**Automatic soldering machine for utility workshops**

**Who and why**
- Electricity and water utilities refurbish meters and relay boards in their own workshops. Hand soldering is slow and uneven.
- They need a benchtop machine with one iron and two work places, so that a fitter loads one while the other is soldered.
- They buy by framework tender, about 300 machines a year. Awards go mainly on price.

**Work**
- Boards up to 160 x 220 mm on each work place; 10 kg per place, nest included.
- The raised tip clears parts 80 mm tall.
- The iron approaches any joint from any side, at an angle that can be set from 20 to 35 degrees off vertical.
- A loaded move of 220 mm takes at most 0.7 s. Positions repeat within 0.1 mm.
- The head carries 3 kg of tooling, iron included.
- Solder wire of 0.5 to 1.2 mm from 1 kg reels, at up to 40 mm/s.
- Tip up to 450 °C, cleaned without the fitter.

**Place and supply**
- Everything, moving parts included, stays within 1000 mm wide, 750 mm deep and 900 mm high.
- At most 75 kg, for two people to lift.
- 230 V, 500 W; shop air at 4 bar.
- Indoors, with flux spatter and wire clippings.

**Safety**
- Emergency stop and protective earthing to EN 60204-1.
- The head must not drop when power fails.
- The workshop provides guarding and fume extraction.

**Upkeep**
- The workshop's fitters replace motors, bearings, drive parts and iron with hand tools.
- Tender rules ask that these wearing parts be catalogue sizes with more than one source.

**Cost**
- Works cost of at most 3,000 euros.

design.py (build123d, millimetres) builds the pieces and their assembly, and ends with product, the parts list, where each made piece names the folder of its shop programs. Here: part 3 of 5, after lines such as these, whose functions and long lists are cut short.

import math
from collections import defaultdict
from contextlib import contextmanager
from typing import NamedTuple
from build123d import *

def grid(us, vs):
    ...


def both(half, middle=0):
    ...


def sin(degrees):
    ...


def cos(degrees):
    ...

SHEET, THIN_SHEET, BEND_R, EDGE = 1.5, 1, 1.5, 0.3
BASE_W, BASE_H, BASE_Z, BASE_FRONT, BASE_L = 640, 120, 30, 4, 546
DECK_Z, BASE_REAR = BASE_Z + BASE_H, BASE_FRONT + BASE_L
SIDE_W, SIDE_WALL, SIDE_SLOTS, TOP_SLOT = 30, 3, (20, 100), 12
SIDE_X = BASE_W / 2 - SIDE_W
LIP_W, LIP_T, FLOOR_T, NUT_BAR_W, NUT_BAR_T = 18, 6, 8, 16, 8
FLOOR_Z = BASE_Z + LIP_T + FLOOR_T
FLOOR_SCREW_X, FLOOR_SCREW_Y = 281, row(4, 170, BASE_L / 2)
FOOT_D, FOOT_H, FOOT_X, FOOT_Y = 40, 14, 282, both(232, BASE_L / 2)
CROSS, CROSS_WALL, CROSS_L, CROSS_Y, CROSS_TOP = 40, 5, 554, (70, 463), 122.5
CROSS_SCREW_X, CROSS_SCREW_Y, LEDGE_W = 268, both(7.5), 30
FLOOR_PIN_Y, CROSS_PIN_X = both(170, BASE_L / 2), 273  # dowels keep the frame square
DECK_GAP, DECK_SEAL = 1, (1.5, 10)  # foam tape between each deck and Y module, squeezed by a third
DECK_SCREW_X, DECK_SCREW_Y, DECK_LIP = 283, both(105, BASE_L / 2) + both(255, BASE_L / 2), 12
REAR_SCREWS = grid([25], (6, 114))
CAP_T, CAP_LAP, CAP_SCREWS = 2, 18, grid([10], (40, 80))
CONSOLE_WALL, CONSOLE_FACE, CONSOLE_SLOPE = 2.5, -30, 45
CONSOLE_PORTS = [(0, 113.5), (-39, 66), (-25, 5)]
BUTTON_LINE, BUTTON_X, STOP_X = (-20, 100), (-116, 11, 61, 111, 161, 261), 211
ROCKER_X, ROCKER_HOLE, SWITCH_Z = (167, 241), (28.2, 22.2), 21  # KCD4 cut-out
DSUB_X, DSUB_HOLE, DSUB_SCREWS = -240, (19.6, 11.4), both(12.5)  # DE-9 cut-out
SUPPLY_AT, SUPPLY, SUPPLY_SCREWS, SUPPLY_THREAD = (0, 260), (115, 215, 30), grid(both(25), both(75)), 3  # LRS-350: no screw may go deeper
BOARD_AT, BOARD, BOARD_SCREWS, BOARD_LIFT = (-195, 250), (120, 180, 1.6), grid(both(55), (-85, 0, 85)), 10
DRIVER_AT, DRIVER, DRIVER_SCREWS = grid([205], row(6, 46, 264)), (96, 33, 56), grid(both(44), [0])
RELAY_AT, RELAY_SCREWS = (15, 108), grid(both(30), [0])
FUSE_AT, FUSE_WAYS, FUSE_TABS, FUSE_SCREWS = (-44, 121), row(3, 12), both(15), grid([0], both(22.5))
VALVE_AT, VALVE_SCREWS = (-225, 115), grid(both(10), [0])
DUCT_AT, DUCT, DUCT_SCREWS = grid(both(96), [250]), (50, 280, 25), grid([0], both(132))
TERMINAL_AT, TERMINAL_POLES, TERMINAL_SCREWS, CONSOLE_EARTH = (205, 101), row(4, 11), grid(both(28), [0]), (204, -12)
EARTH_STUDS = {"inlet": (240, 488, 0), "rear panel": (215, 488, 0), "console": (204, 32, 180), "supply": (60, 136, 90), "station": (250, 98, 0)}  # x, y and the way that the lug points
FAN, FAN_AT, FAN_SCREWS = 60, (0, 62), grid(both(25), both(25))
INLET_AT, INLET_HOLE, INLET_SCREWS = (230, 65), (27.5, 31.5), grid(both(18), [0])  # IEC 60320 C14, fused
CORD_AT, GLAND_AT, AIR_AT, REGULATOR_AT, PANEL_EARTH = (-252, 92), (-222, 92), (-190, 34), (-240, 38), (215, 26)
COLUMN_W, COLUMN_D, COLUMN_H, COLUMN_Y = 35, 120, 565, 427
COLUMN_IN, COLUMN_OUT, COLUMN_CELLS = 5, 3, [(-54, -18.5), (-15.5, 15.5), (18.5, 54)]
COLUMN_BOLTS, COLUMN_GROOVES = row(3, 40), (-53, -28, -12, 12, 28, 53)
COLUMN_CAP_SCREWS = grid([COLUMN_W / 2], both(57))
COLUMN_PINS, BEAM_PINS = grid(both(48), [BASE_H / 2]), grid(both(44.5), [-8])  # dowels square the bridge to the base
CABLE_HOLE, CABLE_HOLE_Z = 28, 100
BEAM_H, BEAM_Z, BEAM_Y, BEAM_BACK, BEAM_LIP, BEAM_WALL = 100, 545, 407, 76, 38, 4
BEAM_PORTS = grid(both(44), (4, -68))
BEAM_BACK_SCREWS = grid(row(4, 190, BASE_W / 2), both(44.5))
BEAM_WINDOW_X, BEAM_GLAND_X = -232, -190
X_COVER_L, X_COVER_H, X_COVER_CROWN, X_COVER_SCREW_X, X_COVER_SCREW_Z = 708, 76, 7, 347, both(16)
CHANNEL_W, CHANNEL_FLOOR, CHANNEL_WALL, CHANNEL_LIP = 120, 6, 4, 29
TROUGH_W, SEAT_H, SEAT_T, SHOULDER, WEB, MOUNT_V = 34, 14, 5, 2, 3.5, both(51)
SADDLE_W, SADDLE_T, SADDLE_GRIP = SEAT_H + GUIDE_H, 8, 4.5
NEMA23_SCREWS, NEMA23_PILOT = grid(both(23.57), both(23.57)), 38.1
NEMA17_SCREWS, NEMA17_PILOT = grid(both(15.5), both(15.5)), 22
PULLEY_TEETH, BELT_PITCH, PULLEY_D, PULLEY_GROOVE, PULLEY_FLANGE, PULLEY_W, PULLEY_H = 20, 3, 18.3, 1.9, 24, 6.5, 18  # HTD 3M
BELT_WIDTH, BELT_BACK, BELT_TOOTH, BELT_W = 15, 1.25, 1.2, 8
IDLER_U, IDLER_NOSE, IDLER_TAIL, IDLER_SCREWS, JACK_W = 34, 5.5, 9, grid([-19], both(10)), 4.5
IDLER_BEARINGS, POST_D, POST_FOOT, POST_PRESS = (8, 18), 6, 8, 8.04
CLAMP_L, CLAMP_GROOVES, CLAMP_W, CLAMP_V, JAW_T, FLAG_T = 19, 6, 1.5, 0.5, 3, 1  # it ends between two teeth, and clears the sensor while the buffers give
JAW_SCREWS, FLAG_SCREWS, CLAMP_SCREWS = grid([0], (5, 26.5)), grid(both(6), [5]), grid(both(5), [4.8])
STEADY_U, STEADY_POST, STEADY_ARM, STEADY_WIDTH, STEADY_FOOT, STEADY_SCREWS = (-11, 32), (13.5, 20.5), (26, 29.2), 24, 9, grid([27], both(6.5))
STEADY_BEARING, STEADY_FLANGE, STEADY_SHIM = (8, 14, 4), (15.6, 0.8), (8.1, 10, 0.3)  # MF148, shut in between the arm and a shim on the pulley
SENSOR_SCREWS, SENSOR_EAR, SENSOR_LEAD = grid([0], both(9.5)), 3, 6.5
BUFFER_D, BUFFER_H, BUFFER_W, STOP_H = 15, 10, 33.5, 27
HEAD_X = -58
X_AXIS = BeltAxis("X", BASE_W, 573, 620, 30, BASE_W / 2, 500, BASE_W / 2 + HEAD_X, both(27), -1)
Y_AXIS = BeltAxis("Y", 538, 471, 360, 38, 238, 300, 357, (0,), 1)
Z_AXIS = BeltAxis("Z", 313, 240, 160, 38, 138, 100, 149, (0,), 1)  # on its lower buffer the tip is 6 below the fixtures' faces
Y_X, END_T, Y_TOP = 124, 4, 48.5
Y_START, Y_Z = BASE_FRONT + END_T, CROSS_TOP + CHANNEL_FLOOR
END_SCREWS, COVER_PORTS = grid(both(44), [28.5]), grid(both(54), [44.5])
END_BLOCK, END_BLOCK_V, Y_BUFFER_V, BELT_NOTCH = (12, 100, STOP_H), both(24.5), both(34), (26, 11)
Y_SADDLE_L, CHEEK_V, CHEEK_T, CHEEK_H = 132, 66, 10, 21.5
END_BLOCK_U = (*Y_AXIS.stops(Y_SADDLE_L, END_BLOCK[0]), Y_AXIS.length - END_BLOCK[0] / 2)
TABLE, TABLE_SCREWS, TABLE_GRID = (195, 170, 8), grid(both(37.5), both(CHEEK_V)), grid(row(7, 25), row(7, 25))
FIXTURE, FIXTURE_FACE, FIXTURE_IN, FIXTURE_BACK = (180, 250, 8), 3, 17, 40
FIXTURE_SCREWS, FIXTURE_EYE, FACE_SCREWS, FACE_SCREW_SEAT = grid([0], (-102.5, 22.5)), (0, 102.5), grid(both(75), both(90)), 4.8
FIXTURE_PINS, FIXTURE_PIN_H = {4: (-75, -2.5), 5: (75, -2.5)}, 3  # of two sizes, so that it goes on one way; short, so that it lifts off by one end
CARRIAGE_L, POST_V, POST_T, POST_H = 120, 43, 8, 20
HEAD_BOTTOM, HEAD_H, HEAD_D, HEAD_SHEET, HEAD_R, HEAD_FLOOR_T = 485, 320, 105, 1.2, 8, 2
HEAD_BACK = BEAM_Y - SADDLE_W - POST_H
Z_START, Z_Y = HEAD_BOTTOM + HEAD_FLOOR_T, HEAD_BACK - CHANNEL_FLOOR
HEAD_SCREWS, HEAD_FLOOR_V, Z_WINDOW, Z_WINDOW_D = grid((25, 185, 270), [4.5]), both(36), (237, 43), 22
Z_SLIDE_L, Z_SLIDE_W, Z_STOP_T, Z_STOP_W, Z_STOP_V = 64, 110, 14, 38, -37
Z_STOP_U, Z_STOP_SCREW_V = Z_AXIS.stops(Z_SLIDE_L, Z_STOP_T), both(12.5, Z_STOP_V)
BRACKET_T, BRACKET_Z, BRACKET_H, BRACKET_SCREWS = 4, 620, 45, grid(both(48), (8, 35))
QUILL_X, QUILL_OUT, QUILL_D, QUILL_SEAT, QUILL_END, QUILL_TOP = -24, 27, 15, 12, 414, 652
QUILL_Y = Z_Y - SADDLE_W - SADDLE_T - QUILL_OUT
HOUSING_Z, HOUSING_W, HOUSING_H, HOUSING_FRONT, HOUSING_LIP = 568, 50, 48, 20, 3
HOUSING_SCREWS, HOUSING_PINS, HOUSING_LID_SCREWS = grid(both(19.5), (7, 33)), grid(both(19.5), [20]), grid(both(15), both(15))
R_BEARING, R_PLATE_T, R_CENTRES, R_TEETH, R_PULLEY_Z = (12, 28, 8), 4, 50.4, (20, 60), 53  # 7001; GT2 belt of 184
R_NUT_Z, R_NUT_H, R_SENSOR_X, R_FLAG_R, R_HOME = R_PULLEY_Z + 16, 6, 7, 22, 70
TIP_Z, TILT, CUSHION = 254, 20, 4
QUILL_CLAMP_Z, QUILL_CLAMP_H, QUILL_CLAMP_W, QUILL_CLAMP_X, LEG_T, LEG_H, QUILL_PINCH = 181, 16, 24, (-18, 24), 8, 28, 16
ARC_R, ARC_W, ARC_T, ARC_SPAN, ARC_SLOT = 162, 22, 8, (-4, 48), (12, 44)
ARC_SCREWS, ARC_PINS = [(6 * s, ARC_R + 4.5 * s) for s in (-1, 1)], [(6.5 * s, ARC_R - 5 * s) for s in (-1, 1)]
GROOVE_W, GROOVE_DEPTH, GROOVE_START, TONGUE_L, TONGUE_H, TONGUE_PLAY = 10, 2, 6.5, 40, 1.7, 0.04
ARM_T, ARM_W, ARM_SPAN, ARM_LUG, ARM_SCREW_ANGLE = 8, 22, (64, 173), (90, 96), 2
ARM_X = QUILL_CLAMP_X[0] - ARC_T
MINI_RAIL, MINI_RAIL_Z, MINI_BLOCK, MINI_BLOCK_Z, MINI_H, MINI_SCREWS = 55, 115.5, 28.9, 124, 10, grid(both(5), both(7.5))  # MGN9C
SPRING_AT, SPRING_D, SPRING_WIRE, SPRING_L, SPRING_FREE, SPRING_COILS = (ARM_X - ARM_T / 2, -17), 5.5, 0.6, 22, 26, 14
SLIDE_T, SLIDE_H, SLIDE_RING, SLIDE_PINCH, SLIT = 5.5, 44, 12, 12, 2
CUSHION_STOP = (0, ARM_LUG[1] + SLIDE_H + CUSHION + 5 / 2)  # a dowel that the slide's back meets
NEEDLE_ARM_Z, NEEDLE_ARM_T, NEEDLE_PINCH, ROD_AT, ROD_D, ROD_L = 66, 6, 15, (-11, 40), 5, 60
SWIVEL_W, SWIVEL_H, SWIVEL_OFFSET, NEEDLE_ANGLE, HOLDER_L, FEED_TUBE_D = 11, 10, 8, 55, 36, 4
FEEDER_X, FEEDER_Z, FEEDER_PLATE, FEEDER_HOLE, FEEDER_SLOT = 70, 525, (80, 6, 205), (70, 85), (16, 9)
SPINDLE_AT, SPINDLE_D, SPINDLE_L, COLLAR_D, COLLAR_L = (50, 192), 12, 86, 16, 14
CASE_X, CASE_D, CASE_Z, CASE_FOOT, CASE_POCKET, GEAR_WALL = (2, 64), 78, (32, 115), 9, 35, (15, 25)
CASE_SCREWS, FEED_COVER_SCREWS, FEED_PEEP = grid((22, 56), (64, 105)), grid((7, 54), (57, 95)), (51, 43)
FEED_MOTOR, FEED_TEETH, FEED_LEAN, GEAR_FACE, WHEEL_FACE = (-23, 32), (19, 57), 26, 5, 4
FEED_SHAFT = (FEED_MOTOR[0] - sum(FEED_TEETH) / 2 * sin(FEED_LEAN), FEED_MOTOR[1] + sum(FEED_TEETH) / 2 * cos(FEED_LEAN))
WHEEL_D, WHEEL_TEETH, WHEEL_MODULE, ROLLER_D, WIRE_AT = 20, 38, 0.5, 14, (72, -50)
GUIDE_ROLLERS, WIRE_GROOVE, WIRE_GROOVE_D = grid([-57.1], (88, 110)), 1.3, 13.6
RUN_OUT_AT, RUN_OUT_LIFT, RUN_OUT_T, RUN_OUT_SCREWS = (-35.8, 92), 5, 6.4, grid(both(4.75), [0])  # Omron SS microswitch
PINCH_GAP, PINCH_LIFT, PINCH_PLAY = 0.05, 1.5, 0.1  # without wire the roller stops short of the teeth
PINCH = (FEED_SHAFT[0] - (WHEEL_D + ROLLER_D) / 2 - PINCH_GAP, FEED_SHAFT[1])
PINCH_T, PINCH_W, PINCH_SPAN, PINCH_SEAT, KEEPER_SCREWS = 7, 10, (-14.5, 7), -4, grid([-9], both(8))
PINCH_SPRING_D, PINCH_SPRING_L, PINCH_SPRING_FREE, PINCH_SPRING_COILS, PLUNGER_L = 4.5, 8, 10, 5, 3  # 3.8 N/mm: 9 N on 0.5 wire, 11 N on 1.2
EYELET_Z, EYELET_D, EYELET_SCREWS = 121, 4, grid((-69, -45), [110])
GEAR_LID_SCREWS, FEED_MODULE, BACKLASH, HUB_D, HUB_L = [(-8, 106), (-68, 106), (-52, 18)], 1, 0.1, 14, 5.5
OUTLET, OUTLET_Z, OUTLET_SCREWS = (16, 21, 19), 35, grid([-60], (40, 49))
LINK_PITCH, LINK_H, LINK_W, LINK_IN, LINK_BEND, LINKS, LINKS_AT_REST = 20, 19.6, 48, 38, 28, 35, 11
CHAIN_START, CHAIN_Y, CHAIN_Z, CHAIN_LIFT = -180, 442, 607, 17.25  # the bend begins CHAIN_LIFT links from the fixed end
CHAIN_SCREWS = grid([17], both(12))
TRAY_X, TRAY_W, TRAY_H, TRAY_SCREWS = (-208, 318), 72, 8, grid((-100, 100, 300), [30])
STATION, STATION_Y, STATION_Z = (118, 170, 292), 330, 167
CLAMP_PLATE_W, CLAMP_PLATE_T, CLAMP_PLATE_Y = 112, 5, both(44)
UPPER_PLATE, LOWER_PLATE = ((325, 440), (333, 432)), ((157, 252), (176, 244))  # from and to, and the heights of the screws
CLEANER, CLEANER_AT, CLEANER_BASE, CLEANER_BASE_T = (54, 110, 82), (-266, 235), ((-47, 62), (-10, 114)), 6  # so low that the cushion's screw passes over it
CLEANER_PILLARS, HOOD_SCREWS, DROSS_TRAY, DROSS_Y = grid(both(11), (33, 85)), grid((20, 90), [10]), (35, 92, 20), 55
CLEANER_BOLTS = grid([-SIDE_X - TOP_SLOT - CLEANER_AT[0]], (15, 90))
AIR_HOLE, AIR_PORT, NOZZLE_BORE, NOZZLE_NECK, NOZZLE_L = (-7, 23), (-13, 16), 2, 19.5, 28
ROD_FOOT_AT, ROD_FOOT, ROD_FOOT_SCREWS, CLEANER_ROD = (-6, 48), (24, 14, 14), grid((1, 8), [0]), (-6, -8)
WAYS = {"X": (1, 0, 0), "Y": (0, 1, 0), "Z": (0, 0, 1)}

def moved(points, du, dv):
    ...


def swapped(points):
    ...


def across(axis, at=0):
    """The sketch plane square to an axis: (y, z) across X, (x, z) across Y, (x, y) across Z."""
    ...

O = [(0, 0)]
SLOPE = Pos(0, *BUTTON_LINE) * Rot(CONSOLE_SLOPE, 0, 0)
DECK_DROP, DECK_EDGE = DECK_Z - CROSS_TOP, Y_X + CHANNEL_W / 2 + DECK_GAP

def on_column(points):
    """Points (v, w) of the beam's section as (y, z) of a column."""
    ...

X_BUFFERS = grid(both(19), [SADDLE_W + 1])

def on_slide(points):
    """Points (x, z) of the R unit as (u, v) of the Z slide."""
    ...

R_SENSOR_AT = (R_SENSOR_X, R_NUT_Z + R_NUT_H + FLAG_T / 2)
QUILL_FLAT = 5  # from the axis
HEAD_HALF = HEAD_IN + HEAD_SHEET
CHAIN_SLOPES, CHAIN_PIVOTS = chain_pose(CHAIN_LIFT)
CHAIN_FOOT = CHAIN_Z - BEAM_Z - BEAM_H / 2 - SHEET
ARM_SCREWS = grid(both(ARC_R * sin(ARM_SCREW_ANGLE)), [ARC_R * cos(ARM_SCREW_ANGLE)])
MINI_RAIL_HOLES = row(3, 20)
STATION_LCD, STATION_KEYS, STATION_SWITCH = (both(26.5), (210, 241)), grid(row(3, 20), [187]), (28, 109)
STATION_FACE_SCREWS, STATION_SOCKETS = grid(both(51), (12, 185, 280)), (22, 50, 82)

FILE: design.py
# ---------------------------------------------------------------- Assembly


class Bench:
    """Notes each copy's place, its body, its joins and the step that puts it in."""

    def __init__(self):
        self.places, self.bodies, self.joins, self.steps, self.body = defaultdict(list), defaultdict(list), [], [], "frame"
        self.joints, self.couples, self.drives, self.stops = [], [], [], []

    def copy(self, piece, place, body=None):
        self.places[piece].append(place)
        name = f"{piece}-{len(self.places[piece])}"
        self.bodies[body or self.body].append(name)
        return name

    def step(self, names, way=None, travel=60, **words):
        self.steps.append({"put": names, **({"from": [round(c, 6) for c in way], "travel": travel} if way else {}), **words})
        return names

    def put(self, piece, places, way=None, travel=60, body=None, join=None, **words):
        names = [self.copy(piece, place, body) for place in (places if isinstance(places, list) else [places])]
        if join:
            self.joins += [[name, *join] for name in names]
        return self.step(names, way, travel, **words)[0]

    def unit(self, pieces, place, way=None, travel=60, bodies=None):
        return self.step([self.copy(piece, place, body) for piece, body in zip(pieces, bodies or [None] * len(pieces))], way, travel)

    def screws(self, kind, size, length, places, body=None):
        """All screws that move with an axis go in with medium threadlocker, but for those of the hand settings."""
        return self.put(f"{kind} screw M{size}x{length}", places, toward(places[0], "+Z"), length + 6, body)

    @contextmanager
    def group(self, name, way=None, travel=60, **words):
        outer, self.steps = self.steps, []
        yield
        outer.append({"group": name, "steps": self.steps})
        self.steps = outer
        self.step(["@" + name], way, travel, **words)


def unit_vector(way):
    return Vector(WAYS[way[1]]) * (1 if way[0] == "+" else -1)


def frame(origin, x="+X", z="+Z"):
    return Plane(origin, unit_vector(x), unit_vector(z)).location


def spot(place, *point):
    return (place * Pos(*point)).position


def toward(place, way):
    return tuple(spot(place, *unit_vector(way)) - place.position)


def facing(place, way, points, at):
    """Places on a sketch plane of a piece, their z pointing that way."""
    return [place * frame(across(way[1], at).from_local_coords(p), "+Y" if way[1] == "X" else "+X", way) for p in points]


UP, DOWN, LEFT, RIGHT, FRONT, REAR = (0, 0, 1), (0, 0, -1), (-1, 0, 0), (1, 0, 0), (0, -1, 0), (0, 1, 0)
FLOOR = Pos(0, BASE_FRONT, FLOOR_Z)
PANEL = frame((0, BASE_REAR + SHEET, BASE_Z), "+X", "-Y")
BASE = Pos(0, 0, BASE_Z)
X_FRAME = frame((-BASE_W / 2, BEAM_Y, BEAM_Z), "+X", "-Y")
Y_FRAMES = [frame((x, Y_START, Y_Z), "+Y") for x in both(Y_X)]
Z_FRAME = frame((HEAD_X, Z_Y, Z_START), "+Z", "-Y")
HEAD = Pos(HEAD_X, HEAD_BACK, HEAD_BOTTOM)
HOUSING = Pos(HEAD_X + QUILL_X, QUILL_Y, HOUSING_Z)
TIP = Pos(HEAD_X + QUILL_X, QUILL_Y, TIP_Z)
IRON = TIP * Rot(TILT, 0, 0)
NEEDLE = IRON * Rot(-NEEDLE_ANGLE, 0, 0)
NEEDLE_REACH = (ROD_AT[1] - SWIVEL_OFFSET * (1 - cos(NEEDLE_ANGLE))) / sin(NEEDLE_ANGLE)
FEEDER = Pos(HEAD_X + FEEDER_X, HEAD_BACK - FEEDER_PLATE[1], FEEDER_Z)
CLEANER_FRAME = Pos(*CLEANER_AT, DECK_Z + CLEANER_BASE_T)
CLEANER_POST = CLEANER_FRAME * Pos(ROD_FOOT_AT[0] + CLEANER_ROD[0], CLEANER_ROD[1], ROD_FOOT_AT[1] - 9)
NOZZLE_SWIVEL = CLEANER_POST * Pos(0, 0, 47) * Rot(0, 0, -9)
NOZZLE = NOZZLE_SWIVEL * Pos(SWIVEL_W, -SWIVEL_OFFSET, 0) * Rot(75, 0, 0) * Rot(0, 0, 180) * Pos(0, SWIVEL_OFFSET, 0)
STATION_FRAME = Pos(-BASE_W / 2 - COLUMN_W - STATION[0] / 2, STATION_Y, STATION_Z)
SIDES = ((-1, "left", "-X"), (1, "right", "+X"))


def hinge(b, name, on, place, **words):
    b.joints.append({"name": name, "type": "hinge", "on": on, "moves": words.pop("moves", name), "at": place.position, "axis": toward(place, "+Z"), **words})


def bearing(b, size, place, way, inner, outer, seat):
    """inner, outer: the rings' bodies. The outer ring is pressed into its seat; the inner one is a push fit."""
    b.joins.append([b.unit([f"Inner ring {size}", f"Outer ring {size}"], place, way, 90, [inner, outer])[1], seat, "press"])


def dowels(b, size, places, way, seat, travel=30):
    """Pressed into the last copy of the piece named."""
    b.put(f"Dowel {size}", places, way, travel, join=(f"{seat}-{len(b.places[seat])}", "press"))


def slot_sensor(b, place):
    b.put("Slot sensor", place, toward(place, "+Z"))
    b.screws("Button", 3, 8, facing(place, "+Z", SENSOR_SCREWS, SENSOR_EAR))


def grommet(b, piece, place, wall):
    b.put(piece, place, toward(place, "+Z"), 40, join=(f"{wall}-{len(b.places[wall])}", "press"))


def earth_lug(b, place, way):
    """The toothed washer bites into bare metal."""
    b.put("Toothed washer M4", place, way, 130)
    b.put("Earth lug", place * Pos(0, 0, 0.5), way, 130)


def earth_stud(name):
    x, y, turn = EARTH_STUDS[name]
    return FLOOR * Pos(x, y) * Rot(0, 0, turn)


def buffers(b, joint, axis, end, saddle, place, points, thick):
    """On the face of a block that looks toward the saddle; end: 0 at the idler, 1 at the motor."""
    way = ("+X", "-X")[end]
    buffer = b.put("Buffer", facing(place, way, points, thick * (0.5 - end)), path=[[round(length * c, 6) for c in toward(place, w)] for length, w in ((12, way), (40, "+Z"))])
    b.stops.append({"joint": joint, "at": axis.range[end], "between": [saddle, buffer]})


def belt_axis(b, axis, place, joint, moving, saddle_piece, speed):
    """Guides, motor, idler, belt, sensor and saddle, in a channel that is there already."""
    fixed, up, back = b.body, toward(place, "+Z"), toward(place, "-Z")
    saddle = place * Pos(axis.saddle, 0, 0)
    for v in both(axis.rail_v):
        rail = place * Pos(axis.middle, v, SEAT_H)
        b.put(f"{axis.name} rail", rail, up)
        b.screws("Cap", 3, 10, facing(rail, "+Z", grid(axis.rail_holes, [0]), 5.5))
        for u in axis.blocks:
            b.put(f"{axis.name} block", saddle * Pos(u, v, SEAT_H), toward(place, "+X"), axis.length - axis.saddle + 60, moving)
    slot_sensor(b, place * Pos(axis.sensor, 0, 0))
    grommet(b, "Grommet 4", facing(place, "-Z", [(axis.lead, 0)], -CHANNEL_FLOOR)[0], "Beam" if axis is X_AXIS else f"{axis.name} channel")

    rotor, motor = f"{joint} motor", place * Pos(axis.motor, 0, -CHANNEL_FLOOR) * Rot(0, 0, 90 * (axis is Y_AXIS))
    with b.group(rotor, back, 90):
        by = b.unit(["Brake stepper 57", "Brake rotor 57"] if axis is Z_AXIS else ["Stepper 57", "Rotor 57"], motor, bodies=[fixed, rotor])
        hub = motor * Pos(0, 0, CHANNEL_FLOOR + PULLEY_W - 7)
        pulley = b.put("Drive pulley", hub, up, body=rotor)
        b.screws("Set", 4, 5, facing(hub, "-Y", [(0, 3.5)], -8.5), rotor)
    b.screws("Cap", 4, 10, facing(motor, "-Z", NEMA23_SCREWS, -5))

    wheel, post = f"{joint} idler", place * Pos(IDLER_U, 0, 0)
    with b.group(f"{joint} tensioner", up, 60):
        b.put("Idler post", post, up, join=(b.put("Idler block", post), "press"))
        with b.group(wheel, up, 40):
            idler = b.put("Idler", post * Pos(0, 0, PULLEY_W), body=wheel)
            bearing(b, 686, post * Pos(0, 0, IDLER_BEARINGS[0]), up, fixed, wheel, idler)
            b.put("Idler spacer", post * Pos(0, 0, IDLER_BEARINGS[0] + 5), up)
            bearing(b, 686, post * Pos(0, 0, IDLER_BEARINGS[1]), up, fixed, wheel, idler)
        b.screws("Button", 4, 8, facing(post, "+Z", O, IDLER_BEARINGS[1] + 5))
    belt = b.put(f"{axis.name} belt", post * Pos(0, 0, BELT_W), in_place="wound")  # an endless belt, looped over both wheels while the tensioner is loose
    over = place * Pos(axis.motor, 0, 0)
    b.put("Shaft shim", over * Pos(0, 0, PULLEY_W + PULLEY_H), up, body=rotor)
    with b.group(f"{joint} steady", up, 50):
        steady = b.put("Shaft steady", over)
        bearing(b, "MF148", over * Pos(0, 0, STEADY_ARM[0] - STEADY_FLANGE[1]), back, rotor, fixed, steady)
    b.screws("Cap", 4, 14, facing(over, "+Z", STEADY_SCREWS, STEADY_FOOT))  # tightened while the belt is slack, so that the shaft centres it
    b.screws("Cap", 4, 14, facing(post, "+Z", IDLER_SCREWS, IDLER_TAIL))  # tightened once the jack screw has drawn the belt to 70 N a run

    jaw, outward = PULLEY_D / 2 + BELT_BACK + JAW_T, toward(place, "+Y")
    b.body = moving
    with b.group(f"{joint} saddle", up, 70):
        clamp = b.put("Belt clamp", saddle)
        b.put("Belt jaw", saddle * frame((0, jaw, 0), "+X", "-Y"), outward)
        b.screws("Button", 3, 10, facing(saddle, "+Y", JAW_SCREWS[1:], jaw))
        b.put("Home flag", saddle * frame((0, CLAMP_V, 0), "+X", "-Y"), toward(place, "-Y"))
        b.screws("Button", 3, 6, facing(saddle, "-Y", FLAG_SCREWS, CLAMP_V - FLAG_T))
        plate = b.put(saddle_piece, saddle * Pos(0, 0, SADDLE_W), up)
        b.screws("Cap", 3, 10, facing(saddle, "+Z", CLAMP_SCREWS, SADDLE_W + SADDLE_GRIP))
    b.screws("Cap", 3, 8, facing(saddle, "+Z", axis.block_screws, SADDLE_W + SADDLE_GRIP))
    b.put("Button screw M3x10", facing(saddle, "+Y", JAW_SCREWS[:1], jaw), outward, 65)  # through the channel's side, under the belt: it draws the jaw shut
    b.body = fixed

    b.joints.append({"name": joint, "type": "slide", "on": fixed, "moves": moving, "at": spot(saddle, 0, 0, SADDLE_W), "axis": toward(place, "+X"), "range": axis.range})
    hinge(b, rotor, fixed, motor)
    hinge(b, wheel, fixed, post)
    b.couples += [{"follows": rotor, "drive": joint, "ratio": -360 / (PULLEY_TEETH * BELT_PITCH), "between": [pulley, clamp], "belt": belt},
                  {"follows": wheel, "drive": rotor, "between": [idler, pulley], "belt": belt}]
    # 1.3 N m at rest on a radius of 9.55; 60% of it is left at 250 mm/s, half at 500
    b.drives.append({"joint": joint, "by": by, "rated": 80 if axis is Z_AXIS else 65, "peak": 135, "speed": speed, "brake": axis is Z_AXIS})
    return saddle * Pos(0, 0, SADDLE_W), plate


def build_base(b):
    b.put("Floor plate", FLOOR * Pos(0, 0, -FLOOR_T))
    for s, hand, _ in SIDES:
        b.put(f"Base side {hand}", Pos(s * SIDE_X, BASE_FRONT, BASE_Z), (s, 0, 0))
    grommet(b, "Cable sleeve", facing(Pos(), "+X", [(COLUMN_Y, CABLE_HOLE_Z)], -SIDE_X)[0], "Base side left")
    dowels(b, "4x10", facing(FLOOR, "+Z", grid(both(FLOOR_SCREW_X), FLOOR_PIN_Y), -FLOOR_T - 5), DOWN, "Floor plate")
    b.screws("Button", 5, 12, facing(FLOOR, "-Z", grid(both(FLOOR_SCREW_X), FLOOR_SCREW_Y), -FLOOR_T - LIP_T))
    for s, hand, way in SIDES:
        dowels(b, "4x10", [Pos(s * CROSS_PIN_X, y, CROSS_TOP - CROSS - LIP_T) for y in CROSS_Y], UP, f"Base side {hand}", 80)
        dowels(b, "5x10", facing(BASE, way, moved(COLUMN_PINS, COLUMN_Y, 0), s * (BASE_W / 2 - 5)), (s, 0, 0), f"Base side {hand}")
    for k, (x, y) in enumerate(grid(both(FOOT_X), FOOT_Y)):
        with b.group(f"foot {k + 1}", DOWN, 30):
            b.unit(["Foot", "Foot pad"], Pos(x, BASE_FRONT + y, 0))
            b.put("Nut M8", Pos(x, BASE_FRONT + y, BASE_Z - 6.8), UP)
    for y in CROSS_Y:
        b.put("Cross member", place := Pos(0, y, CROSS_TOP - CROSS), UP, 90)
        b.screws("Cap", 6, 12, facing(place, "+Z", grid(both(CROSS_SCREW_X), CROSS_SCREW_Y), CROSS_WALL))
        dowels(b, "4x10", facing(place, "+Z", grid(both(Y_X), [0]), CROSS - CROSS_WALL), UP, "Cross member")
    b.put("Deck pillar", [Pos(0, y, CROSS_TOP) for y in CROSS_Y], UP)

def build_electrics(b):
    b.put("Power supply", place := FLOOR * Pos(*SUPPLY_AT), UP, 130)
    b.screws("Button", 4, 10, facing(place, "-Z", SUPPLY_SCREWS, -FLOOR_T))
    b.put("Board pillar", facing(place := FLOOR * Pos(*BOARD_AT), "+Z", BOARD_SCREWS, 0), UP)
    b.put("Controller board", place * Pos(0, 0, BOARD_LIFT), UP, 130)
    b.screws("Button", 3, 6, facing(place, "+Z", BOARD_SCREWS, BOARD_LIFT + BOARD[2]))
    for at in DRIVER_AT:
        place = FLOOR * Pos(*at)
        b.step([b.copy("Stepper driver", place)] + [b.copy("Driver plug", place * Pos(x, -6, DRIVER[2] - 10)) for x in both(18)], UP, 130)
        b.screws("Button", 3, 8, facing(place, "+Z", DRIVER_SCREWS, 3))
    for piece, at, pattern, size, length, grip in [("Stop relay", RELAY_AT, RELAY_SCREWS, 4, 8, 2), ("Air valve", VALVE_AT, VALVE_SCREWS, 3, 25, 20), ("Fuse block", FUSE_AT, FUSE_SCREWS, 3, 8, 3),
                                                   *[("Wiring duct", at, DUCT_SCREWS, 4, 8, 2) for at in DUCT_AT]]:
        b.put(piece, FLOOR * Pos(*at), UP, 130)
        b.screws("Button", size, length, facing(FLOOR * Pos(*at), "+Z", pattern, grip))
    b.joins.append([*b.unit(["Terminal cover", "Terminal strip"], place := FLOOR * Pos(*TERMINAL_AT), UP, 130), "snap"])
    b.screws("Button", 3, 8, facing(place, "+Z", TERMINAL_SCREWS, 3))
    studs = [earth_stud(name) for name in EARTH_STUDS]  # each is screwed through the plate, locked by a nut of its own, and takes one conductor
    b.screws("Button", 4, 20, [facing(stud, "-Z", O, -FLOOR_T)[0] for stud in studs])
    for piece, z in (("Toothed washer M4", 0), ("Nut M4", 0.5), ("Earth lug", 3.7), ("Toothed washer M4", 4.7), ("Nut M4", 5.2)):
        b.put(piece, [stud * Pos(0, 0, z) for stud in studs], UP, 130)


def build_y_module(b, number, place):
    joint, table = f"Y{number}", f"table {number}"
    ends = (("-X", 0, -END_T), ("+X", Y_AXIS.length, END_T))
    with b.group(f"{joint} module", UP, 120):
        b.put("Y channel", place)
        saddle, plate = belt_axis(b, Y_AXIS, place, joint, table, "Y saddle", 500)
        b.put("Dowel 4x10", facing(saddle, "+Z", grid([0], both(CHEEK_V)), CHEEK_H - 6), UP, body=table, join=(plate, "press"))
        for k, u in enumerate(END_BLOCK_U):
            with b.group(f"{joint} end block {k + 1}", UP, 60):
                b.put("Y end block", end := place * Pos(u, 0, SEAT_H))
                if k < 2:
                    buffers(b, joint, Y_AXIS, k, plate, end, grid(Y_BUFFER_V, [BUFFER_W - SEAT_H]), END_BLOCK[0])
            b.screws("Cap", 4, 35, facing(end, "+Z", grid([0], END_BLOCK_V), STOP_H))
        for way, u, out in ends:
            b.put("Y end plate", place * frame((min(u, u + out), 0, 0), "+Y", "+X"), toward(place, way))
            b.screws("Button", 5, 12, facing(place, way, END_SCREWS, u + out))
        b.screws("Button", 4, 16, facing(place, "-X", [(0, JACK_W)], -END_T))
    b.screws("Cap", 4, 12, facing(place, "+Z", moved(grid(CROSS_Y, MOUNT_V), -Y_START, 0), 0))
    b.put("Deck seal", [Pos(place.position.X + x, BASE_FRONT, DECK_Z - SHEET - BEND_R) for x in both((CHANNEL_W + DECK_SEAL[0]) / 2)], REAR, 560, join=(f"Y channel-{number}", "glue"))
    b.put("Y cover", place, UP)
    for way, u, out in ends:
        b.screws("Button", 3, 10, facing(place, way, COVER_PORTS, u + out))


def build_table(b, number, place):
    b.body, at = f"table {number}", Pos(spot(place, Y_AXIS.saddle, 0, SADDLE_W + CHEEK_H))
    b.put("Table", at, UP, 20)
    b.screws("Cap", 4, 12, facing(at, "+Z", swapped(TABLE_SCREWS), 3.5))
    fixture = at * Pos(-math.copysign(FIXTURE_IN, at.position.X), FIXTURE_BACK, TABLE[2])
    for size, pin in FIXTURE_PINS.items():
        dowels(b, f"{size}x10", fixture * Pos(*pin, FIXTURE_PIN_H - 10), UP, "Table")
    with b.group(f"fixture {number}", UP, 30):
        b.put("Fixture", fixture)
        b.put("Fixture face", fixture * Pos(0, 0, FIXTURE[2]), UP, 30)
        b.screws("Button", 3, 6, facing(fixture, "-Z", FACE_SCREWS, FACE_SCREW_SEAT))
    b.screws("Button", 4, 16, facing(fixture, "+Z", FIXTURE_SCREWS, FIXTURE[2]))
    b.body = "frame"


def panel_part(b, pieces, place, nut, nut_high, wall):
    names = b.unit(pieces, place, toward(place, "+Z"))
    b.put(nut, place * Pos(0, 0, -wall - nut_high), toward(place, "-Z"), 45)
    return names


def air_bulkhead(b, place):
    b.joins.append([*panel_part(b, ["Air bulkhead", "Air collet"], place, "Panel nut M12", 3, SHEET), "press"])  # the collet is captive in the fitting as sold


def deck_screws(b, size, length, points):
    """A toothed washer under the rearmost cuts through the paint, and earths the deck."""
    *front, rear = facing(Pos(), "+Z", points, DECK_Z)
    b.put(f"Toothed washer M{size}", rear, UP)
    b.screws("Button", size, length, [*front, rear * Pos(0, 0, 0.5)])


def build_panels(b):
    with b.group("console", FRONT, 80):
        console = b.put("Console", BASE)
        for x in BUTTON_X:
            panel_part(b, ["Push button"], BASE * SLOPE * Pos(x, 0, 0), "Panel nut M16", 3, CONSOLE_WALL)
        panel_part(b, ["Stop body", "Stop collar", "Stop mushroom"], BASE * SLOPE * Pos(STOP_X, 0, 0), "Panel nut M22", 4, CONSOLE_WALL)
        for colour, place in zip(("Green", "Red"), facing(BASE, "-Y", grid(ROCKER_X, [SWITCH_Z]), CONSOLE_FACE)):
            b.joins.append([b.unit(["Rocker frame", f"{colour} paddle"], place, FRONT)[0], console, "snap"])
        b.unit(["Pendant socket", "Pendant insert"], place := facing(BASE, "-Y", [(DSUB_X, SWITCH_Z)], CONSOLE_FACE)[0], FRONT)
        b.screws("Button", 3, 6, facing(place, "+Z", grid(DSUB_SCREWS, [0]), 1))
        earth_lug(b, stud := BASE * Pos(*CONSOLE_EARTH, CONSOLE_WALL), REAR)
        b.put("Nut M4", stud * Pos(0, 0, 1.5), REAR)
        b.screws("Button", 4, 10, facing(BASE, "-Z", [CONSOLE_EARTH], 0))
        for s, _, way in SIDES:
            b.put("Console cap", frame((s * (BASE_W + CAP_T) / 2 - CAP_T / 2, 0, BASE_Z), "+Y", "+X"), (s, 0, 0))
            b.screws("Button", 3, 8, facing(BASE, way, CONSOLE_PORTS, s * (BASE_W / 2 + CAP_T)))
    for s, hand, way in SIDES:
        b.screws("Button", 4, 8, facing(BASE, way, moved(CAP_SCREWS, BASE_FRONT, 0), s * (BASE_W / 2 + CAP_T)))
        b.put("Nut bar", facing(BASE, way, grid([COLUMN_Y], SIDE_SLOTS), s * (BASE_W / 2 - 3 - NUT_BAR_T)), REAR, 200)
        b.put(f"Deck {hand}", Pos(s * DECK_EDGE, BASE_FRONT, DECK_Z), REAR, 560)
        deck_screws(b, 3, 6, grid([s * DECK_SCREW_X], [BASE_FRONT + y for y in DECK_SCREW_Y]))
    b.put("Deck middle", Pos(0, BASE_FRONT, DECK_Z), REAR, 560)
    deck_screws(b, 4, 8, grid([0], CROSS_Y))
    b.put("Nut M4", [CLEANER_FRAME * Pos(x, y, -CLEANER_BASE_T - 2.5 - 3.2) * Rot(0, 0, 30) for x, y in CLEANER_BOLTS], REAR, 320)
    with b.group("rear panel", REAR, 60):
        b.put("Rear panel", PANEL)
        outside = lambda at: PANEL * Pos(*at) * Rot(0, 180, 0)
        b.put("Fan", fan := PANEL * Pos(*FAN_AT, SHEET), FRONT)
        b.screws("Button", 4, 20, facing(fan, "-Z", FAN_SCREWS, -SHEET))
        b.put("Nut M4", facing(fan, "+Z", FAN_SCREWS, 15), FRONT)
        b.put("Mains inlet", inlet := outside(INLET_AT), REAR)
        b.screws("Button", 3, 8, facing(inlet, "+Z", INLET_SCREWS, 3))
        b.put("Nut M3", facing(inlet, "-Z", INLET_SCREWS, -SHEET), FRONT)
        earth_lug(b, PANEL * Pos(*PANEL_EARTH, SHEET), FRONT)
        b.screws("Button", 4, 8, [outside(PANEL_EARTH)])
        b.put("Nut M4", PANEL * Pos(*PANEL_EARTH, SHEET + 1.5), FRONT)
        panel_part(b, ["Cord gland"], outside(CORD_AT), "Gland nut M16", 3, SHEET)
        panel_part(b, ["Gland"], outside(GLAND_AT), "Panel nut M12", 3, SHEET)
        air_bulkhead(b, outside(AIR_AT))
        b.put("Air regulator", outside(REGULATOR_AT) * Pos(0, 0, -SHEET), FRONT)
        b.put("Panel nut M16", outside(REGULATOR_AT), REAR)
    b.screws("Button", 4, 10, facing(PANEL, "-Z", [(s * (SIDE_X + a), z) for s in (-1, 1) for a, z in REAR_SCREWS], 0))


def build_bridge(b):
    columns = {hand: Pos(s * BASE_W / 2, COLUMN_Y, BASE_Z) for s, hand, _ in SIDES}
    for s, hand, way in SIDES:
        b.put(f"Column {hand}", columns[hand], (s, 0, 0))
        b.screws("Cap", 8, 16, facing(columns[hand], way, grid(COLUMN_BOLTS, SIDE_SLOTS), s * COLUMN_IN))
        b.put("Hole plug", facing(columns[hand], way, grid(COLUMN_BOLTS, SIDE_SLOTS), s * COLUMN_W), (s, 0, 0), join=(f"Column {hand}-1", "snap"))
    b.put("Grommet 25", facing(columns["left"], "-X", [(0, BEAM_Z - BASE_Z)], -COLUMN_IN), path=[[-8, 0, 0], [0, 0, 80]], join=("Column left-1", "press"))
    with b.group("X module", UP, 120):
        b.put("Beam", X_FRAME)
        carriage, plate = belt_axis(b, X_AXIS, X_FRAME, "X", "carriage", "X carriage", 500)
        b.put("Dowel 4x10", facing(carriage, "+Z", grid([0], both(POST_V)), POST_H - 6), FRONT, body="carriage", join=(plate, "press"))
    b.screws("Button", 4, 16, facing(X_FRAME, "-X", [(0, JACK_W)], -COLUMN_IN))
    for s, hand, way in SIDES:
        dowels(b, "5x10", facing(columns[hand], way, on_column(BEAM_PINS), -5 * s), (s, 0, 0), "Beam", 50)
        b.screws("Cap", 5, 16, facing(columns[hand], way, on_column(BEAM_PORTS), s * COLUMN_IN))
        buffers(b, "X", X_AXIS, s > 0, plate, X_FRAME * Pos(BASE_W * (s > 0), 0, 0), X_BUFFERS, 0)
        b.put("Column cap", cap := columns[hand] * Pos(0, 0, COLUMN_H) * Rot(0, 0, 90 - 90 * s), UP)
        b.screws("Button", 3, 8, facing(cap, "+Z", COLUMN_CAP_SCREWS, CAP_T))
    b.put("X cover", cover := Pos(0, COLUMN_Y - COLUMN_D / 2, BEAM_Z), FRONT)
    b.screws("Button", 3, 12, facing(cover, "-Y", grid(both(X_COVER_SCREW_X), X_COVER_SCREW_Z), -X_COVER_CROWN))
    with b.group("beam back", REAR, 40):
        b.put("Beam back", back := X_FRAME * Pos(0, 0, -BEAM_BACK - SHEET))
        panel_part(b, ["Gland"], facing(back, "-Z", [(BASE_W / 2 + BEAM_GLAND_X, -20)], 0)[0], "Panel nut M12", 3, SHEET)
    b.screws("Button", 3, 6, facing(back, "-Z", BEAM_BACK_SCREWS, 0))
    b.put("Chain tray", tray := Pos(0, CHAIN_Y, BEAM_Z + BEAM_H / 2), UP)
    b.screws("Button", 3, 6, facing(tray, "+Z", TRAY_SCREWS, SHEET))


def build_head(b):
    b.body = "carriage"
    b.put("Z channel", Z_FRAME, FRONT)
    grommet(b, "Grommet 11", facing(Z_FRAME, "-Z", [Z_WINDOW], -CHANNEL_FLOOR)[0], "Z channel")
    b.screws("Cap", 4, 14, facing(Z_FRAME, "+Z", grid(both(POST_V, BEAM_Z - Z_START), MOUNT_V), 0))
    slide, plate = belt_axis(b, Z_AXIS, Z_FRAME, "Z", "slide", "Z slide", 250)
    for k, u in enumerate(Z_STOP_U):
        with b.group(f"Z stop {k + 1}", FRONT, 60):
            b.put("Z stop", end := Z_FRAME * Pos(u, 0, SEAT_H))
            buffers(b, "Z", Z_AXIS, k, plate, end, [(Z_STOP_V, BUFFER_W - SEAT_H)], Z_STOP_T)
        b.screws("Cap", 4, 30, facing(end, "+Z", grid([0], Z_STOP_SCREW_V), STOP_H - 4.5))
    b.put("Head bracket", bracket := Pos(HEAD_X, HEAD_BACK, BRACKET_Z), REAR, 130)
    b.screws("Button", 4, 10, facing(bracket, "+Y", BRACKET_SCREWS, BRACKET_T))

    b.body = "slide"
    b.put("Dowel 4x10", facing(slide, "+Z", on_slide(HOUSING_PINS), SADDLE_T - 6), FRONT, join=(plate, "press"))
    slot_sensor(b, facing(HOUSING, "-Y", [R_SENSOR_AT], QUILL_OUT)[0])
    level, motor = lambda z: HOUSING * Pos(0, 0, z), HOUSING * Pos(R_CENTRES, 0, HOUSING_H)
    with b.group("R unit", FRONT, 80):
        housing = b.put("Quill housing", HOUSING)
        bearing(b, 7001, level(HOUSING_LIP + R_BEARING[2]) * Rot(180, 0, 0), UP, "quill", "slide", housing)  # back to back with the upper one
        b.put("Bearing spacer", level(HOUSING_LIP + R_BEARING[2]), UP)
        b.put("Quill spacer", level(HOUSING_LIP + R_BEARING[2]), UP, body="quill")
        bearing(b, 7001, level(HOUSING_H - R_BEARING[2]), UP, "quill", "slide", housing)
        b.put("R motor plate", level(HOUSING_H), UP)
        b.screws("Button", 3, 10, facing(level(HOUSING_H), "+Z", HOUSING_LID_SCREWS, R_PLATE_T))
        by = b.unit(["Stepper 42", "Rotor 42"], motor, DOWN, bodies=["slide", "R motor"])
        b.screws("Button", 3, 8, facing(motor, "+Z", NEMA17_SCREWS, R_PLATE_T))
        small = b.put("R motor pulley", hub := HOUSING * Pos(R_CENTRES, 0, R_PULLEY_Z), UP, body="R motor")
        b.screws("Set", 3, 4, facing(hub, "-Y", [(0, 3.5)], -6), "R motor")
        b.body = "quill"
        b.put("Quill", level(HOUSING_LIP), DOWN, 100)
        b.put("Pulley spacer", level(HOUSING_H), UP)
        large = b.put("Quill pulley", level(R_PULLEY_Z), UP)
        b.put("Locknut", level(R_NUT_Z), UP)
        b.put("R flag", level(R_NUT_Z + R_NUT_H), UP)
        b.put("Locknut", level(R_NUT_Z + R_NUT_H + FLAG_T), UP)
        b.screws("Set", 4, 5, facing(level(R_PULLEY_Z), "-Y", [(0, 3.5)], -QUILL_FLAT - 5))  # once the nuts have clamped the stack
        belt = b.put("R belt", level(R_PULLEY_Z + 8.5), body="slide", in_place="wound")  # an endless belt, looped on with the motor slid inward
    b.screws("Cap", 4, 50, facing(HOUSING, "-Y", HOUSING_SCREWS, -HOUSING_FRONT + 4), "slide")
    # Over the fixtures R turns fully. Beyond them the arc would reach the temperature controller or a column, so the controller keeps R
    # above -85 left of X = -125 and below 120 right of X = 290, and homes Z, R and X in that order.
    # The flag looks alike at -180 and 180, so the controller keeps R's sign in flash, and turns 10 degrees back before it reads the flag.
    hinge(b, "R", "slide", HOUSING, moves="quill", range=[-180, 180])
    hinge(b, "R motor", "slide", motor)
    b.couples.append({"follows": "R motor", "drive": "R", "ratio": R_TEETH[1] / R_TEETH[0], "between": [small, large], "belt": belt})
    b.drives.append({"joint": "R", "by": by, "rated": 0.8, "peak": 1.3, "speed": 300})

    b.body = "carriage"
    b.put("Head floor", HEAD, DOWN, 90)
    b.screws("Button", 3, 8, facing(HEAD, "-Z", grid(HEAD_FLOOR_V, [-CHANNEL_FLOOR / 2]), 0))
    b.screws("Button", 4, 16, facing(Z_FRAME, "-X", [(0, JACK_W)], -HEAD_FLOOR_T))


def build_chain(b):
    link = lambda k, slope: Pos(CHAIN_PIVOTS[k][0], CHAIN_Y, CHAIN_PIVOTS[k][1]) * Rot(0, -slope, 0)
    last = b.put("Chain fixed end", link(0, 0), UP, 30, "frame")
    b.screws("Button", 3, 8, facing(link(0, 0), "+Z", [(-u, v) for u, v in CHAIN_SCREWS], 2.5 - CHAIN_FOOT), "frame")
    end = b.put("Chain moving end", link(LINKS, 180), REAR, 80, "carriage")
    b.screws("Button", 3, 6, facing(link(LINKS, 180), "-Z", CHAIN_SCREWS, CHAIN_FOOT - 2.5), "carriage")
    # The links come snapped together, and are laid in the tray; those that never lift count with the frame, and the last with the carriage
    for k, slope in enumerate(CHAIN_SLOPES):
        last = b.put("Chain link", link(k, slope), body=link_body(k), in_place="threaded", join=(last, "linked") if k < LINKS_AT_REST else (end, "linked") if k == LINKS - 1 else None)
        if LINKS_AT_REST <= k < LINKS - 1:
            bent = slope - CHAIN_SLOPES[k - 1]
            hinge(b, link_body(k), link_body(k - 1), link(k, slope) * Rot(90, 0, 0), range=[-2 - bent, LINK_BEND + 1 - bent], limp=True)


def link_body(k):
    return "frame" if k < LINKS_AT_REST else "carriage" if k == LINKS - 1 else f"chain link {k + 1}"


def build_head_cover(b):
    with b.group("head cover", UP, HEAD_H + 10):
        b.put("Head lid", HEAD * Pos(0, 0, HEAD_H), UP, 100, join=(b.put("Head cover", HEAD), "weld"))  # TIG, ground flush
    left, right = (facing(HEAD, way, [(-CHANNEL_FLOOR - w, HEAD_FLOOR_T + u) for u, w in HEAD_SCREWS], s * HEAD_HALF) for s, _, way in SIDES)
    b.put("Cable clip", left[:2], LEFT)  # for the iron's cable
    b.screws("Button", 3, 8, [place * Pos(0, 0, 2) for place in left[:2]])
    b.screws("Button", 3, 6, left[2:])
    b.screws("Button", 3, 6, right)


def wire_roller(b, name, at):
    on = lambda x: facing(FEEDER, "+X", [at], x)[0]
    b.put("Roller spacer", on(CASE_X[1]), RIGHT)
    with b.group(name, RIGHT, 30):
        roller = b.put("Wire roller", on(WIRE_AT[0]), body=name)
        bearing(b, 623, on(WIRE_AT[0] - 2), RIGHT, b.body, name, roller)
    b.screws("Cap", 3, 16, [on(WIRE_AT[0] + 2)])
    hinge(b, name, b.body, on(WIRE_AT[0]))
    return roller


PINCH_SLIDE = facing(FEEDER, "+X", [PINCH], CASE_X[1] - PINCH_T)[0]
PINCH_SPRING = facing(PINCH_SLIDE, "-X", [(0, PINCH_T / 2)], PINCH_SEAT)[0]
RUN_OUT = facing(FEEDER, "+X", [RUN_OUT_AT], CASE_X[1] + RUN_OUT_LIFT)[0] * Rot(0, 0, 90)


def build_pinch(b, case):
    with b.group("pinch", RIGHT, 30):
        slide = b.put("Pinch slide", PINCH_SLIDE, body="pinch slide")
        b.put("Pinch spring", PINCH_SPRING, FRONT, 20)
        b.put("Pinch plunger", PINCH_SPRING * Pos(0, 0, PINCH_SPRING_L), FRONT, 20)
    b.put("Pinch keeper", PINCH_SLIDE * Pos(0, 0, PINCH_T), RIGHT)
    b.screws("Button", 3, 6, facing(PINCH_SLIDE, "+Z", KEEPER_SCREWS, PINCH_T + THIN_SHEET))
    b.joints.append({"name": "pinch", "type": "slide", "on": "carriage", "moves": "pinch slide", "at": PINCH_SPRING.position, "axis": FRONT, "range": [0, PINCH_LIFT]})
    b.stops += [{"joint": "pinch", "at": end, "between": [slide, case]} for end in (0, PINCH_LIFT)]
    b.body = "pinch slide"
    roller = wire_roller(b, "pinch roller", PINCH)
    b.body = "carriage"
    return roller


def build_feeder(b):
    (left, right), (floor, face) = CASE_X, GEAR_WALL
    along = lambda at, x, way="+X": facing(FEEDER, way, [at], x)[0]
    with b.group("feeder", FRONT, 120):
        case = b.put("Feeder case", FEEDER)
        bearing(b, "F686", along(FEED_SHAFT, floor - 1), LEFT, "feed wheel", "carriage", case)
        bearing(b, "F686", along(FEED_SHAFT, right + 1, "-X"), RIGHT, "feed wheel", "carriage", case)
        motor = FEEDER * frame((face, *FEED_MOTOR), "-Z", "-X")
        with b.group("feed motor", RIGHT, 80):
            mesh = Rot(0, 0, 90 + FEED_LEAN)
            by = b.step([b.copy("Stepper 42", motor), b.copy("Rotor 42", along(FEED_MOTOR, face) * mesh * Rot(0, 180, 0), "feed motor")])
            pinion = b.put("Feed pinion", hub := along(FEED_MOTOR, left + 0.5) * mesh, LEFT, body="feed motor")
            b.screws("Set", 3, 4, facing(hub, "-Y", [(0, HUB_L / 2)], -6), "feed motor")
        b.screws("Cap", 3, 10, facing(motor, "+Z", NEMA17_SCREWS, 6))
        roller = build_pinch(b, case)
        b.body = "feed wheel"
        with b.group("feed shaft", LEFT, 100):
            b.put("Feed shaft", along(FEED_SHAFT, left + 1) * mesh)
            gear = b.put("Feed gear", hub := along(FEED_SHAFT, left + 0.5) * mesh, LEFT)
            b.screws("Set", 3, 4, facing(hub, "-Y", [(0, HUB_L / 2)], -6.5))
        wheel = b.put("Feed wheel", hub := along(FEED_SHAFT, WIRE_AT[0] + 2 + HUB_L) * mesh * Rot(0, 180, 0), RIGHT)
        b.screws("Set", 3, 4, facing(hub, "-Y", [(0, HUB_L / 2)], -6.5))
        b.body = "carriage"
        b.put("Gear lid", along((0, 0), left - 1), LEFT)
        b.screws("Button", 3, 6, facing(FEEDER, "-X", GEAR_LID_SCREWS, left - 1))
        b.put("Feeder cover", FEEDER, FRONT, 100)
        b.screws("Button", 3, 6, facing(FEEDER, "-Y", FEED_COVER_SCREWS, -CASE_D - 1))
        b.put("Thumb screw", PINCH_SPRING * Pos(0, 0, PINCH_SPRING_L + PLUNGER_L + 16), FRONT)  # it sets the pinch spring's force, not the gap
        b.put("Switch spacer", facing(RUN_OUT, "+Z", RUN_OUT_SCREWS, -RUN_OUT_LIFT), RIGHT)
        b.unit(["Run-out switch", "Run-out lever"], RUN_OUT, RIGHT)  # its roller bears on the wire between the guide rollers
        b.screws("Cap", 2, 16, facing(RUN_OUT, "+Z", RUN_OUT_SCREWS, RUN_OUT_T))
        with b.group("eyelet", RIGHT, 30):
            b.put("Wire eyelet", FEEDER * Pos(*WIRE_AT, EYELET_Z), UP, 20, join=(b.put("Eyelet bracket", FEEDER), "glue"))
        b.screws("Button", 3, 6, facing(FEEDER, "+X", EYELET_SCREWS, right + THIN_SHEET))
        for k, at in enumerate(GUIDE_ROLLERS):
            wire_roller(b, f"guide roller {k + 1}", at)
        with b.group("outlet", RIGHT, 40):
            b.put("Outlet block", outlet := FEEDER * Pos(*WIRE_AT, OUTLET_Z))
            holder = b.put("Tube holder", outlet * Pos(0, 0, OUTLET[2]) * Rot(180, 0, 0), DOWN)
            b.put("Inlet needle", outlet * Pos(0, 0, OUTLET[2] - 9), UP, join=(holder, "glue"))
            b.put("Thumb screw", facing(outlet, "+X", [(0, OUTLET[2] / 2)], ROD_D / 2 + 16), RIGHT)
        b.screws("Cap", 3, 20, facing(FEEDER, "+X", OUTLET_SCREWS, right + OUTLET[0]))
        b.put("Feeder plate", FEEDER * frame((0, FEEDER_PLATE[1], 0), "+X", "-Y"), REAR)
        grommet(b, "Oval grommet", facing(FEEDER, "-Y", [FEEDER_HOLE], 0)[0], "Feeder plate")
        b.screws("Button", 4, 12, facing(FEEDER, "+Y", CASE_SCREWS[::2], FEEDER_PLATE[1]))
        b.put("Spool spindle", spindle := facing(FEEDER, "-Y", [SPINDLE_AT], 0)[0], FRONT)
        b.screws("Cap", 5, 16, facing(FEEDER, "+Y", [SPINDLE_AT], FEEDER_PLATE[1]))
        b.put("Spool collar", spindle * Pos(0, 0, SPINDLE_L), FRONT)
        b.screws("Cap", 5, 16, [spindle * Pos(0, 0, SPINDLE_L + 8)])
    b.screws("Button", 4, 16, facing(FEEDER, "+Y", CASE_SCREWS[1::2], FEEDER_PLATE[1] + BRACKET_T))
    hinge(b, "feed", "carriage", along(FEED_SHAFT, right), moves="feed wheel")
    hinge(b, "feed motor", "carriage", along(FEED_MOTOR, face))
    b.couples += [{"follows": "feed motor", "drive": "feed", "ratio": -FEED_TEETH[1] / FEED_TEETH[0], "between": [pinion, gear]},
                  {"follows": "pinch roller", "drive": "feed", "between": [roller, wheel], "friction": True}]  # through the solder wire, which the spring pinches between them
    b.drives.append({"joint": "feed", "by": by, "rated": 0.8, "peak": 1.3, "speed": 290})  # 50 mm of wire a second


def swivel(b, on_rod, other):
    """Two like clamps, one on a rod, drawn together by a screw and nut."""
    side = toward(on_rod, "+X")
    with b.group(f"swivel {len(b.places['Swivel clamp']) // 2 + 1}", toward(on_rod, "+Z" if b.body == "frame" else "-Z"), 30):
        b.put("Swivel clamp", on_rod)
        b.put("Swivel clamp", other, side)
        b.screws("Cap", 3, 25, facing(on_rod, "-X", [(-SWIVEL_OFFSET, 0)], -SWIVEL_W / 2))
        b.put("Nut M3", facing(on_rod, "+X", [(-SWIVEL_OFFSET, 0)], 1.5 * SWIVEL_W), side)
        if b.body == "frame":
            b.put("Air nozzle", other * Pos(0, 0, -11), toward(other, "+Z"))
            b.put("Nozzle fitting", other * Pos(0, 0, 17), toward(other, "+Z"))
        else:
            holder = b.put("Tube holder", other * Pos(0, 0, -13), toward(other, "+Z"))
            b.put("Wire needle", other * Pos(0, 0, -40), toward(other, "-Z"), join=(holder, "glue"))
        b.screws("Cap", 3, 6, facing(other, "+Y", O, ROD_D / 2 + 6))
    b.screws("Cap", 3, 6, facing(on_rod, "+Y", O, ROD_D / 2 + 6))


def build_iron(b):
    axis, down = toward(IRON, "+Z"), toward(IRON, "-Z")
    with b.group("iron holder", DOWN, 45):
        b.body = "quill"
        clamp = b.put("Quill clamp", TIP * Pos(0, 0, QUILL_CLAMP_Z))
        arc = b.put("Tilt arc", TIP * frame((ARM_X, 0, 0), "+Y", "+X"), LEFT)
        for place in facing(TIP, "+X", ARC_PINS, QUILL_CLAMP_X[0] - 5):
            b.joins.append([b.put("Dowel 4x10", place, LEFT, 30, join=(clamp, "press")), arc, "press"])
        b.screws("Cap", 4, 16, facing(TIP, "-X", ARC_SCREWS, ARM_X))
        with b.group("tilt arm", path=[[-GROOVE_DEPTH, 0, 0], [round(60 * c, 6) for c in down]]):
            b.body = "tilt arm"
            arm = b.put("Tilt arm", IRON * Pos(ARM_X, 0, 0))
            b.put("Iron rail", rail := IRON * frame((ARM_X, 0, MINI_RAIL_Z), "+Z", "+X"), RIGHT)
            b.screws("Cap", 3, 8, facing(rail, "+Z", grid(MINI_RAIL_HOLES, [0]), 3))
            b.put("Iron block", carriage := rail * Pos(MINI_BLOCK_Z - MINI_RAIL_Z, 0, 0), axis, 80, "iron")
            stop = b.put("Dowel 5x24", facing(IRON, "+X", [CUSHION_STOP], ARM_X - ARM_T), RIGHT, join=(arm, "press"))
            b.body = "iron"
            slide = b.put("Iron slide", ring := IRON * Pos(0, 0, ARM_LUG[1]), RIGHT)
            b.screws("Button", 3, 8, facing(carriage, "+Z", MINI_SCREWS, MINI_H + SLIDE_T))
            seat = IRON * Pos(*SPRING_AT, ARM_LUG[0] - SPRING_L)
            with b.group("cushion", down, 60):
                b.put("Cap screw M3x45", facing(seat, "-Z", O, -0.5))
                b.put("Washer M3", seat * Pos(0, 0, -0.5), axis)
                b.put("Cushion spring", seat, axis, body="tilt arm")
            b.put("Nut M3", ring * Pos(*SPRING_AT, SLIDE_RING), axis, 20)
            handle, barrel, *_ = b.unit(["Iron handle", "Iron barrel", "Iron sleeve", "Iron tip"], IRON, axis, 180)
            b.screws("Cap", 3, 20, facing(ring, "-Y", [(SLIDE_PINCH, SLIDE_RING / 2)], -ARM_W / 2))
            b.put("Iron plug", IRON, axis, 20)
            needle_arm = b.put("Needle arm", collar := IRON * Pos(0, 0, NEEDLE_ARM_Z), down, 80)
            b.screws("Cap", 3, 16, facing(collar, "-Y", [(NEEDLE_PINCH, NEEDLE_ARM_T / 2)], -10))
            b.put("Swivel rod", IRON * Pos(*ROD_AT, 26), down, 70)
            b.screws("Cap", 3, 6, facing(collar, "+Y", [(ROD_AT[0], NEEDLE_ARM_T / 2)], ROD_AT[1] + ROD_D / 2 + 6))
            swivel(b, IRON * Pos(*ROD_AT, NEEDLE_REACH * cos(NEEDLE_ANGLE) + SWIVEL_OFFSET * sin(NEEDLE_ANGLE)), NEEDLE * Pos(0, 0, NEEDLE_REACH))
        b.body = "tilt arm"
        b.put("Arc nut", facing(IRON, "+X", [(0, ARM_SCREWS[0][1])], ARM_X + ARC_T), axis, 30)
        b.screws("Cap", 4, 25, facing(IRON, "-X", ARM_SCREWS, ARM_X - ARM_T))
    b.put("Dowel 4x20", facing(TIP, "+X", [(0, QUILL_CLAMP_Z + QUILL_CLAMP_H / 2)], QUILL_CLAMP_X[0]), LEFT, 30, "quill", join=(clamp, "press"))  # a drift through the slit takes it out
    b.screws("Cap", 4, 20, facing(TIP, "-Y", [(QUILL_PINCH, QUILL_CLAMP_Z + QUILL_CLAMP_H / 2)], -QUILL_CLAMP_W / 2), "quill")
    b.joins += [[clamp, "Quill-1", "clamp"], [slide, handle, "clamp"], [needle_arm, barrel, "clamp"]]
    hinge(b, "tilt", "quill", TIP * Rot(0, 90, 0), moves="tilt arm", range=[ARC_SLOT[0] + ARM_SCREW_ANGLE - TILT, ARC_SLOT[1] - ARM_SCREW_ANGLE - TILT], holds_by=[arm, arc])
    b.joints.append({"name": "cushion", "type": "slide", "on": "tilt arm", "moves": "iron", "at": carriage.position, "axis": axis, "range": [0, CUSHION]})
    b.stops += [{"joint": "cushion", "at": 0, "between": [slide, arm]}, {"joint": "cushion", "at": CUSHION, "between": [slide, stop]}]
    b.body = "frame"

def build_cleaner(b):
    at = CLEANER_FRAME
    with b.group("cleaner", UP, 30):
        b.put("Cleaner base", at * Pos(0, 0, -CLEANER_BASE_T))
        box = b.put("Cleaner box", at, UP)
        for s, way in ((-1, "+X"), (1, "-X")):
            b.put("Clinch nut", facing(at, way, HOOD_SCREWS, s * (CLEANER[0] / 2 - 2 * SHEET)), path=[[-5 * s, 0, 0], [0, 0, 100]], join=(box, "press"))
        air_bulkhead(b, facing(at, "-Y", [AIR_PORT], 0)[0])
        b.put("Grommet 6", at * Pos(*AIR_HOLE, SHEET), UP, 110, join=(box, "press"))
        b.put("Rod foot", foot := at * Pos(ROD_FOOT_AT[0], 0, ROD_FOOT_AT[1]), FRONT)
        b.screws("Button", 3, 6, facing(foot, "+Y", ROD_FOOT_SCREWS, SHEET))
        pillars = b.step([b.copy("Deck pillar", place) for place in facing(at, "+Z", CLEANER_PILLARS, SHEET)], UP, 110)
        for s, _, way in SIDES:
            b.put("Cleaner cheek", at if s > 0 else at * Pos(0, CLEANER[1], 0) * Rot(0, 0, 180), (s, 0, 0))
            b.screws("Button", 3, 6, facing(at, way, HOOD_SCREWS, s * CLEANER[0] / 2))
        wool = at * Pos(0, QUILL_Y - CLEANER_AT[1], DECK_DROP + THIN_SHEET)
        with b.group("dross tray", UP, 110):
            tray = b.put("Dross tray", at * Pos(0, DROSS_Y, DECK_DROP))
            clip = b.put("Wool clip", wool, UP, 80, join=(tray, "weld"))  # two spot welds
        b.joins += [[tray, pillar, "rests"] for pillar in pillars]
        b.put("Wire wool", wool * Pos(0, 0, THIN_SHEET), UP, 110, join=(clip, "rests"))
        b.put("Swivel rod", CLEANER_POST, UP)
        b.screws("Cap", 3, 6, facing(foot, "-X", [(CLEANER_ROD[1], 0)], CLEANER_ROD[0] - ROD_D / 2 - 6))
        swivel(b, NOZZLE_SWIVEL, NOZZLE)
    b.screws("Button", 4, 12, facing(at, "+Z", CLEANER_BOLTS, 0))


def build_station(b):
    at, on_face = STATION_FRAME, lambda points: facing(STATION_FRAME, "-Y", points, 0)
    parts = [("Station case", [at]), ("Station face", [at]), ("Station display", [at]), ("Station key", on_face(STATION_KEYS)), ("Station switch", on_face([STATION_SWITCH])),
             ("Station screw", on_face(STATION_FACE_SCREWS)), ("Station foot", facing(at, "+Z", grid(both(47), (20, 150)), 0))]
    b.step([b.copy(piece, place) for piece, places in parts for place in places], LEFT)
    for piece, (span, screws) in (("Upper clamp plate", UPPER_PLATE), ("Lower clamp plate", LOWER_PLATE)):
        b.put(piece, frame((-BASE_W / 2, COLUMN_Y, span[0]), "+Y", "+X"), RIGHT, 20)
        b.screws("Cap", 4, 45, facing(Pos(-BASE_W / 2, COLUMN_Y, 0), "+X", grid(CLAMP_PLATE_Y, screws), CLAMP_PLATE_T))


def build():
    b = Bench()
    build_base(b)
    build_electrics(b)
    for number, place in enumerate(Y_FRAMES, 1):
        build_y_module(b, number, place)
    for stage in (build_panels, build_bridge, build_station, build_cleaner, build_head, build_chain, build_head_cover, build_feeder, build_iron):
        stage(b)
    for number, place in enumerate(Y_FRAMES, 1):
        build_table(b, number, place)
    return b
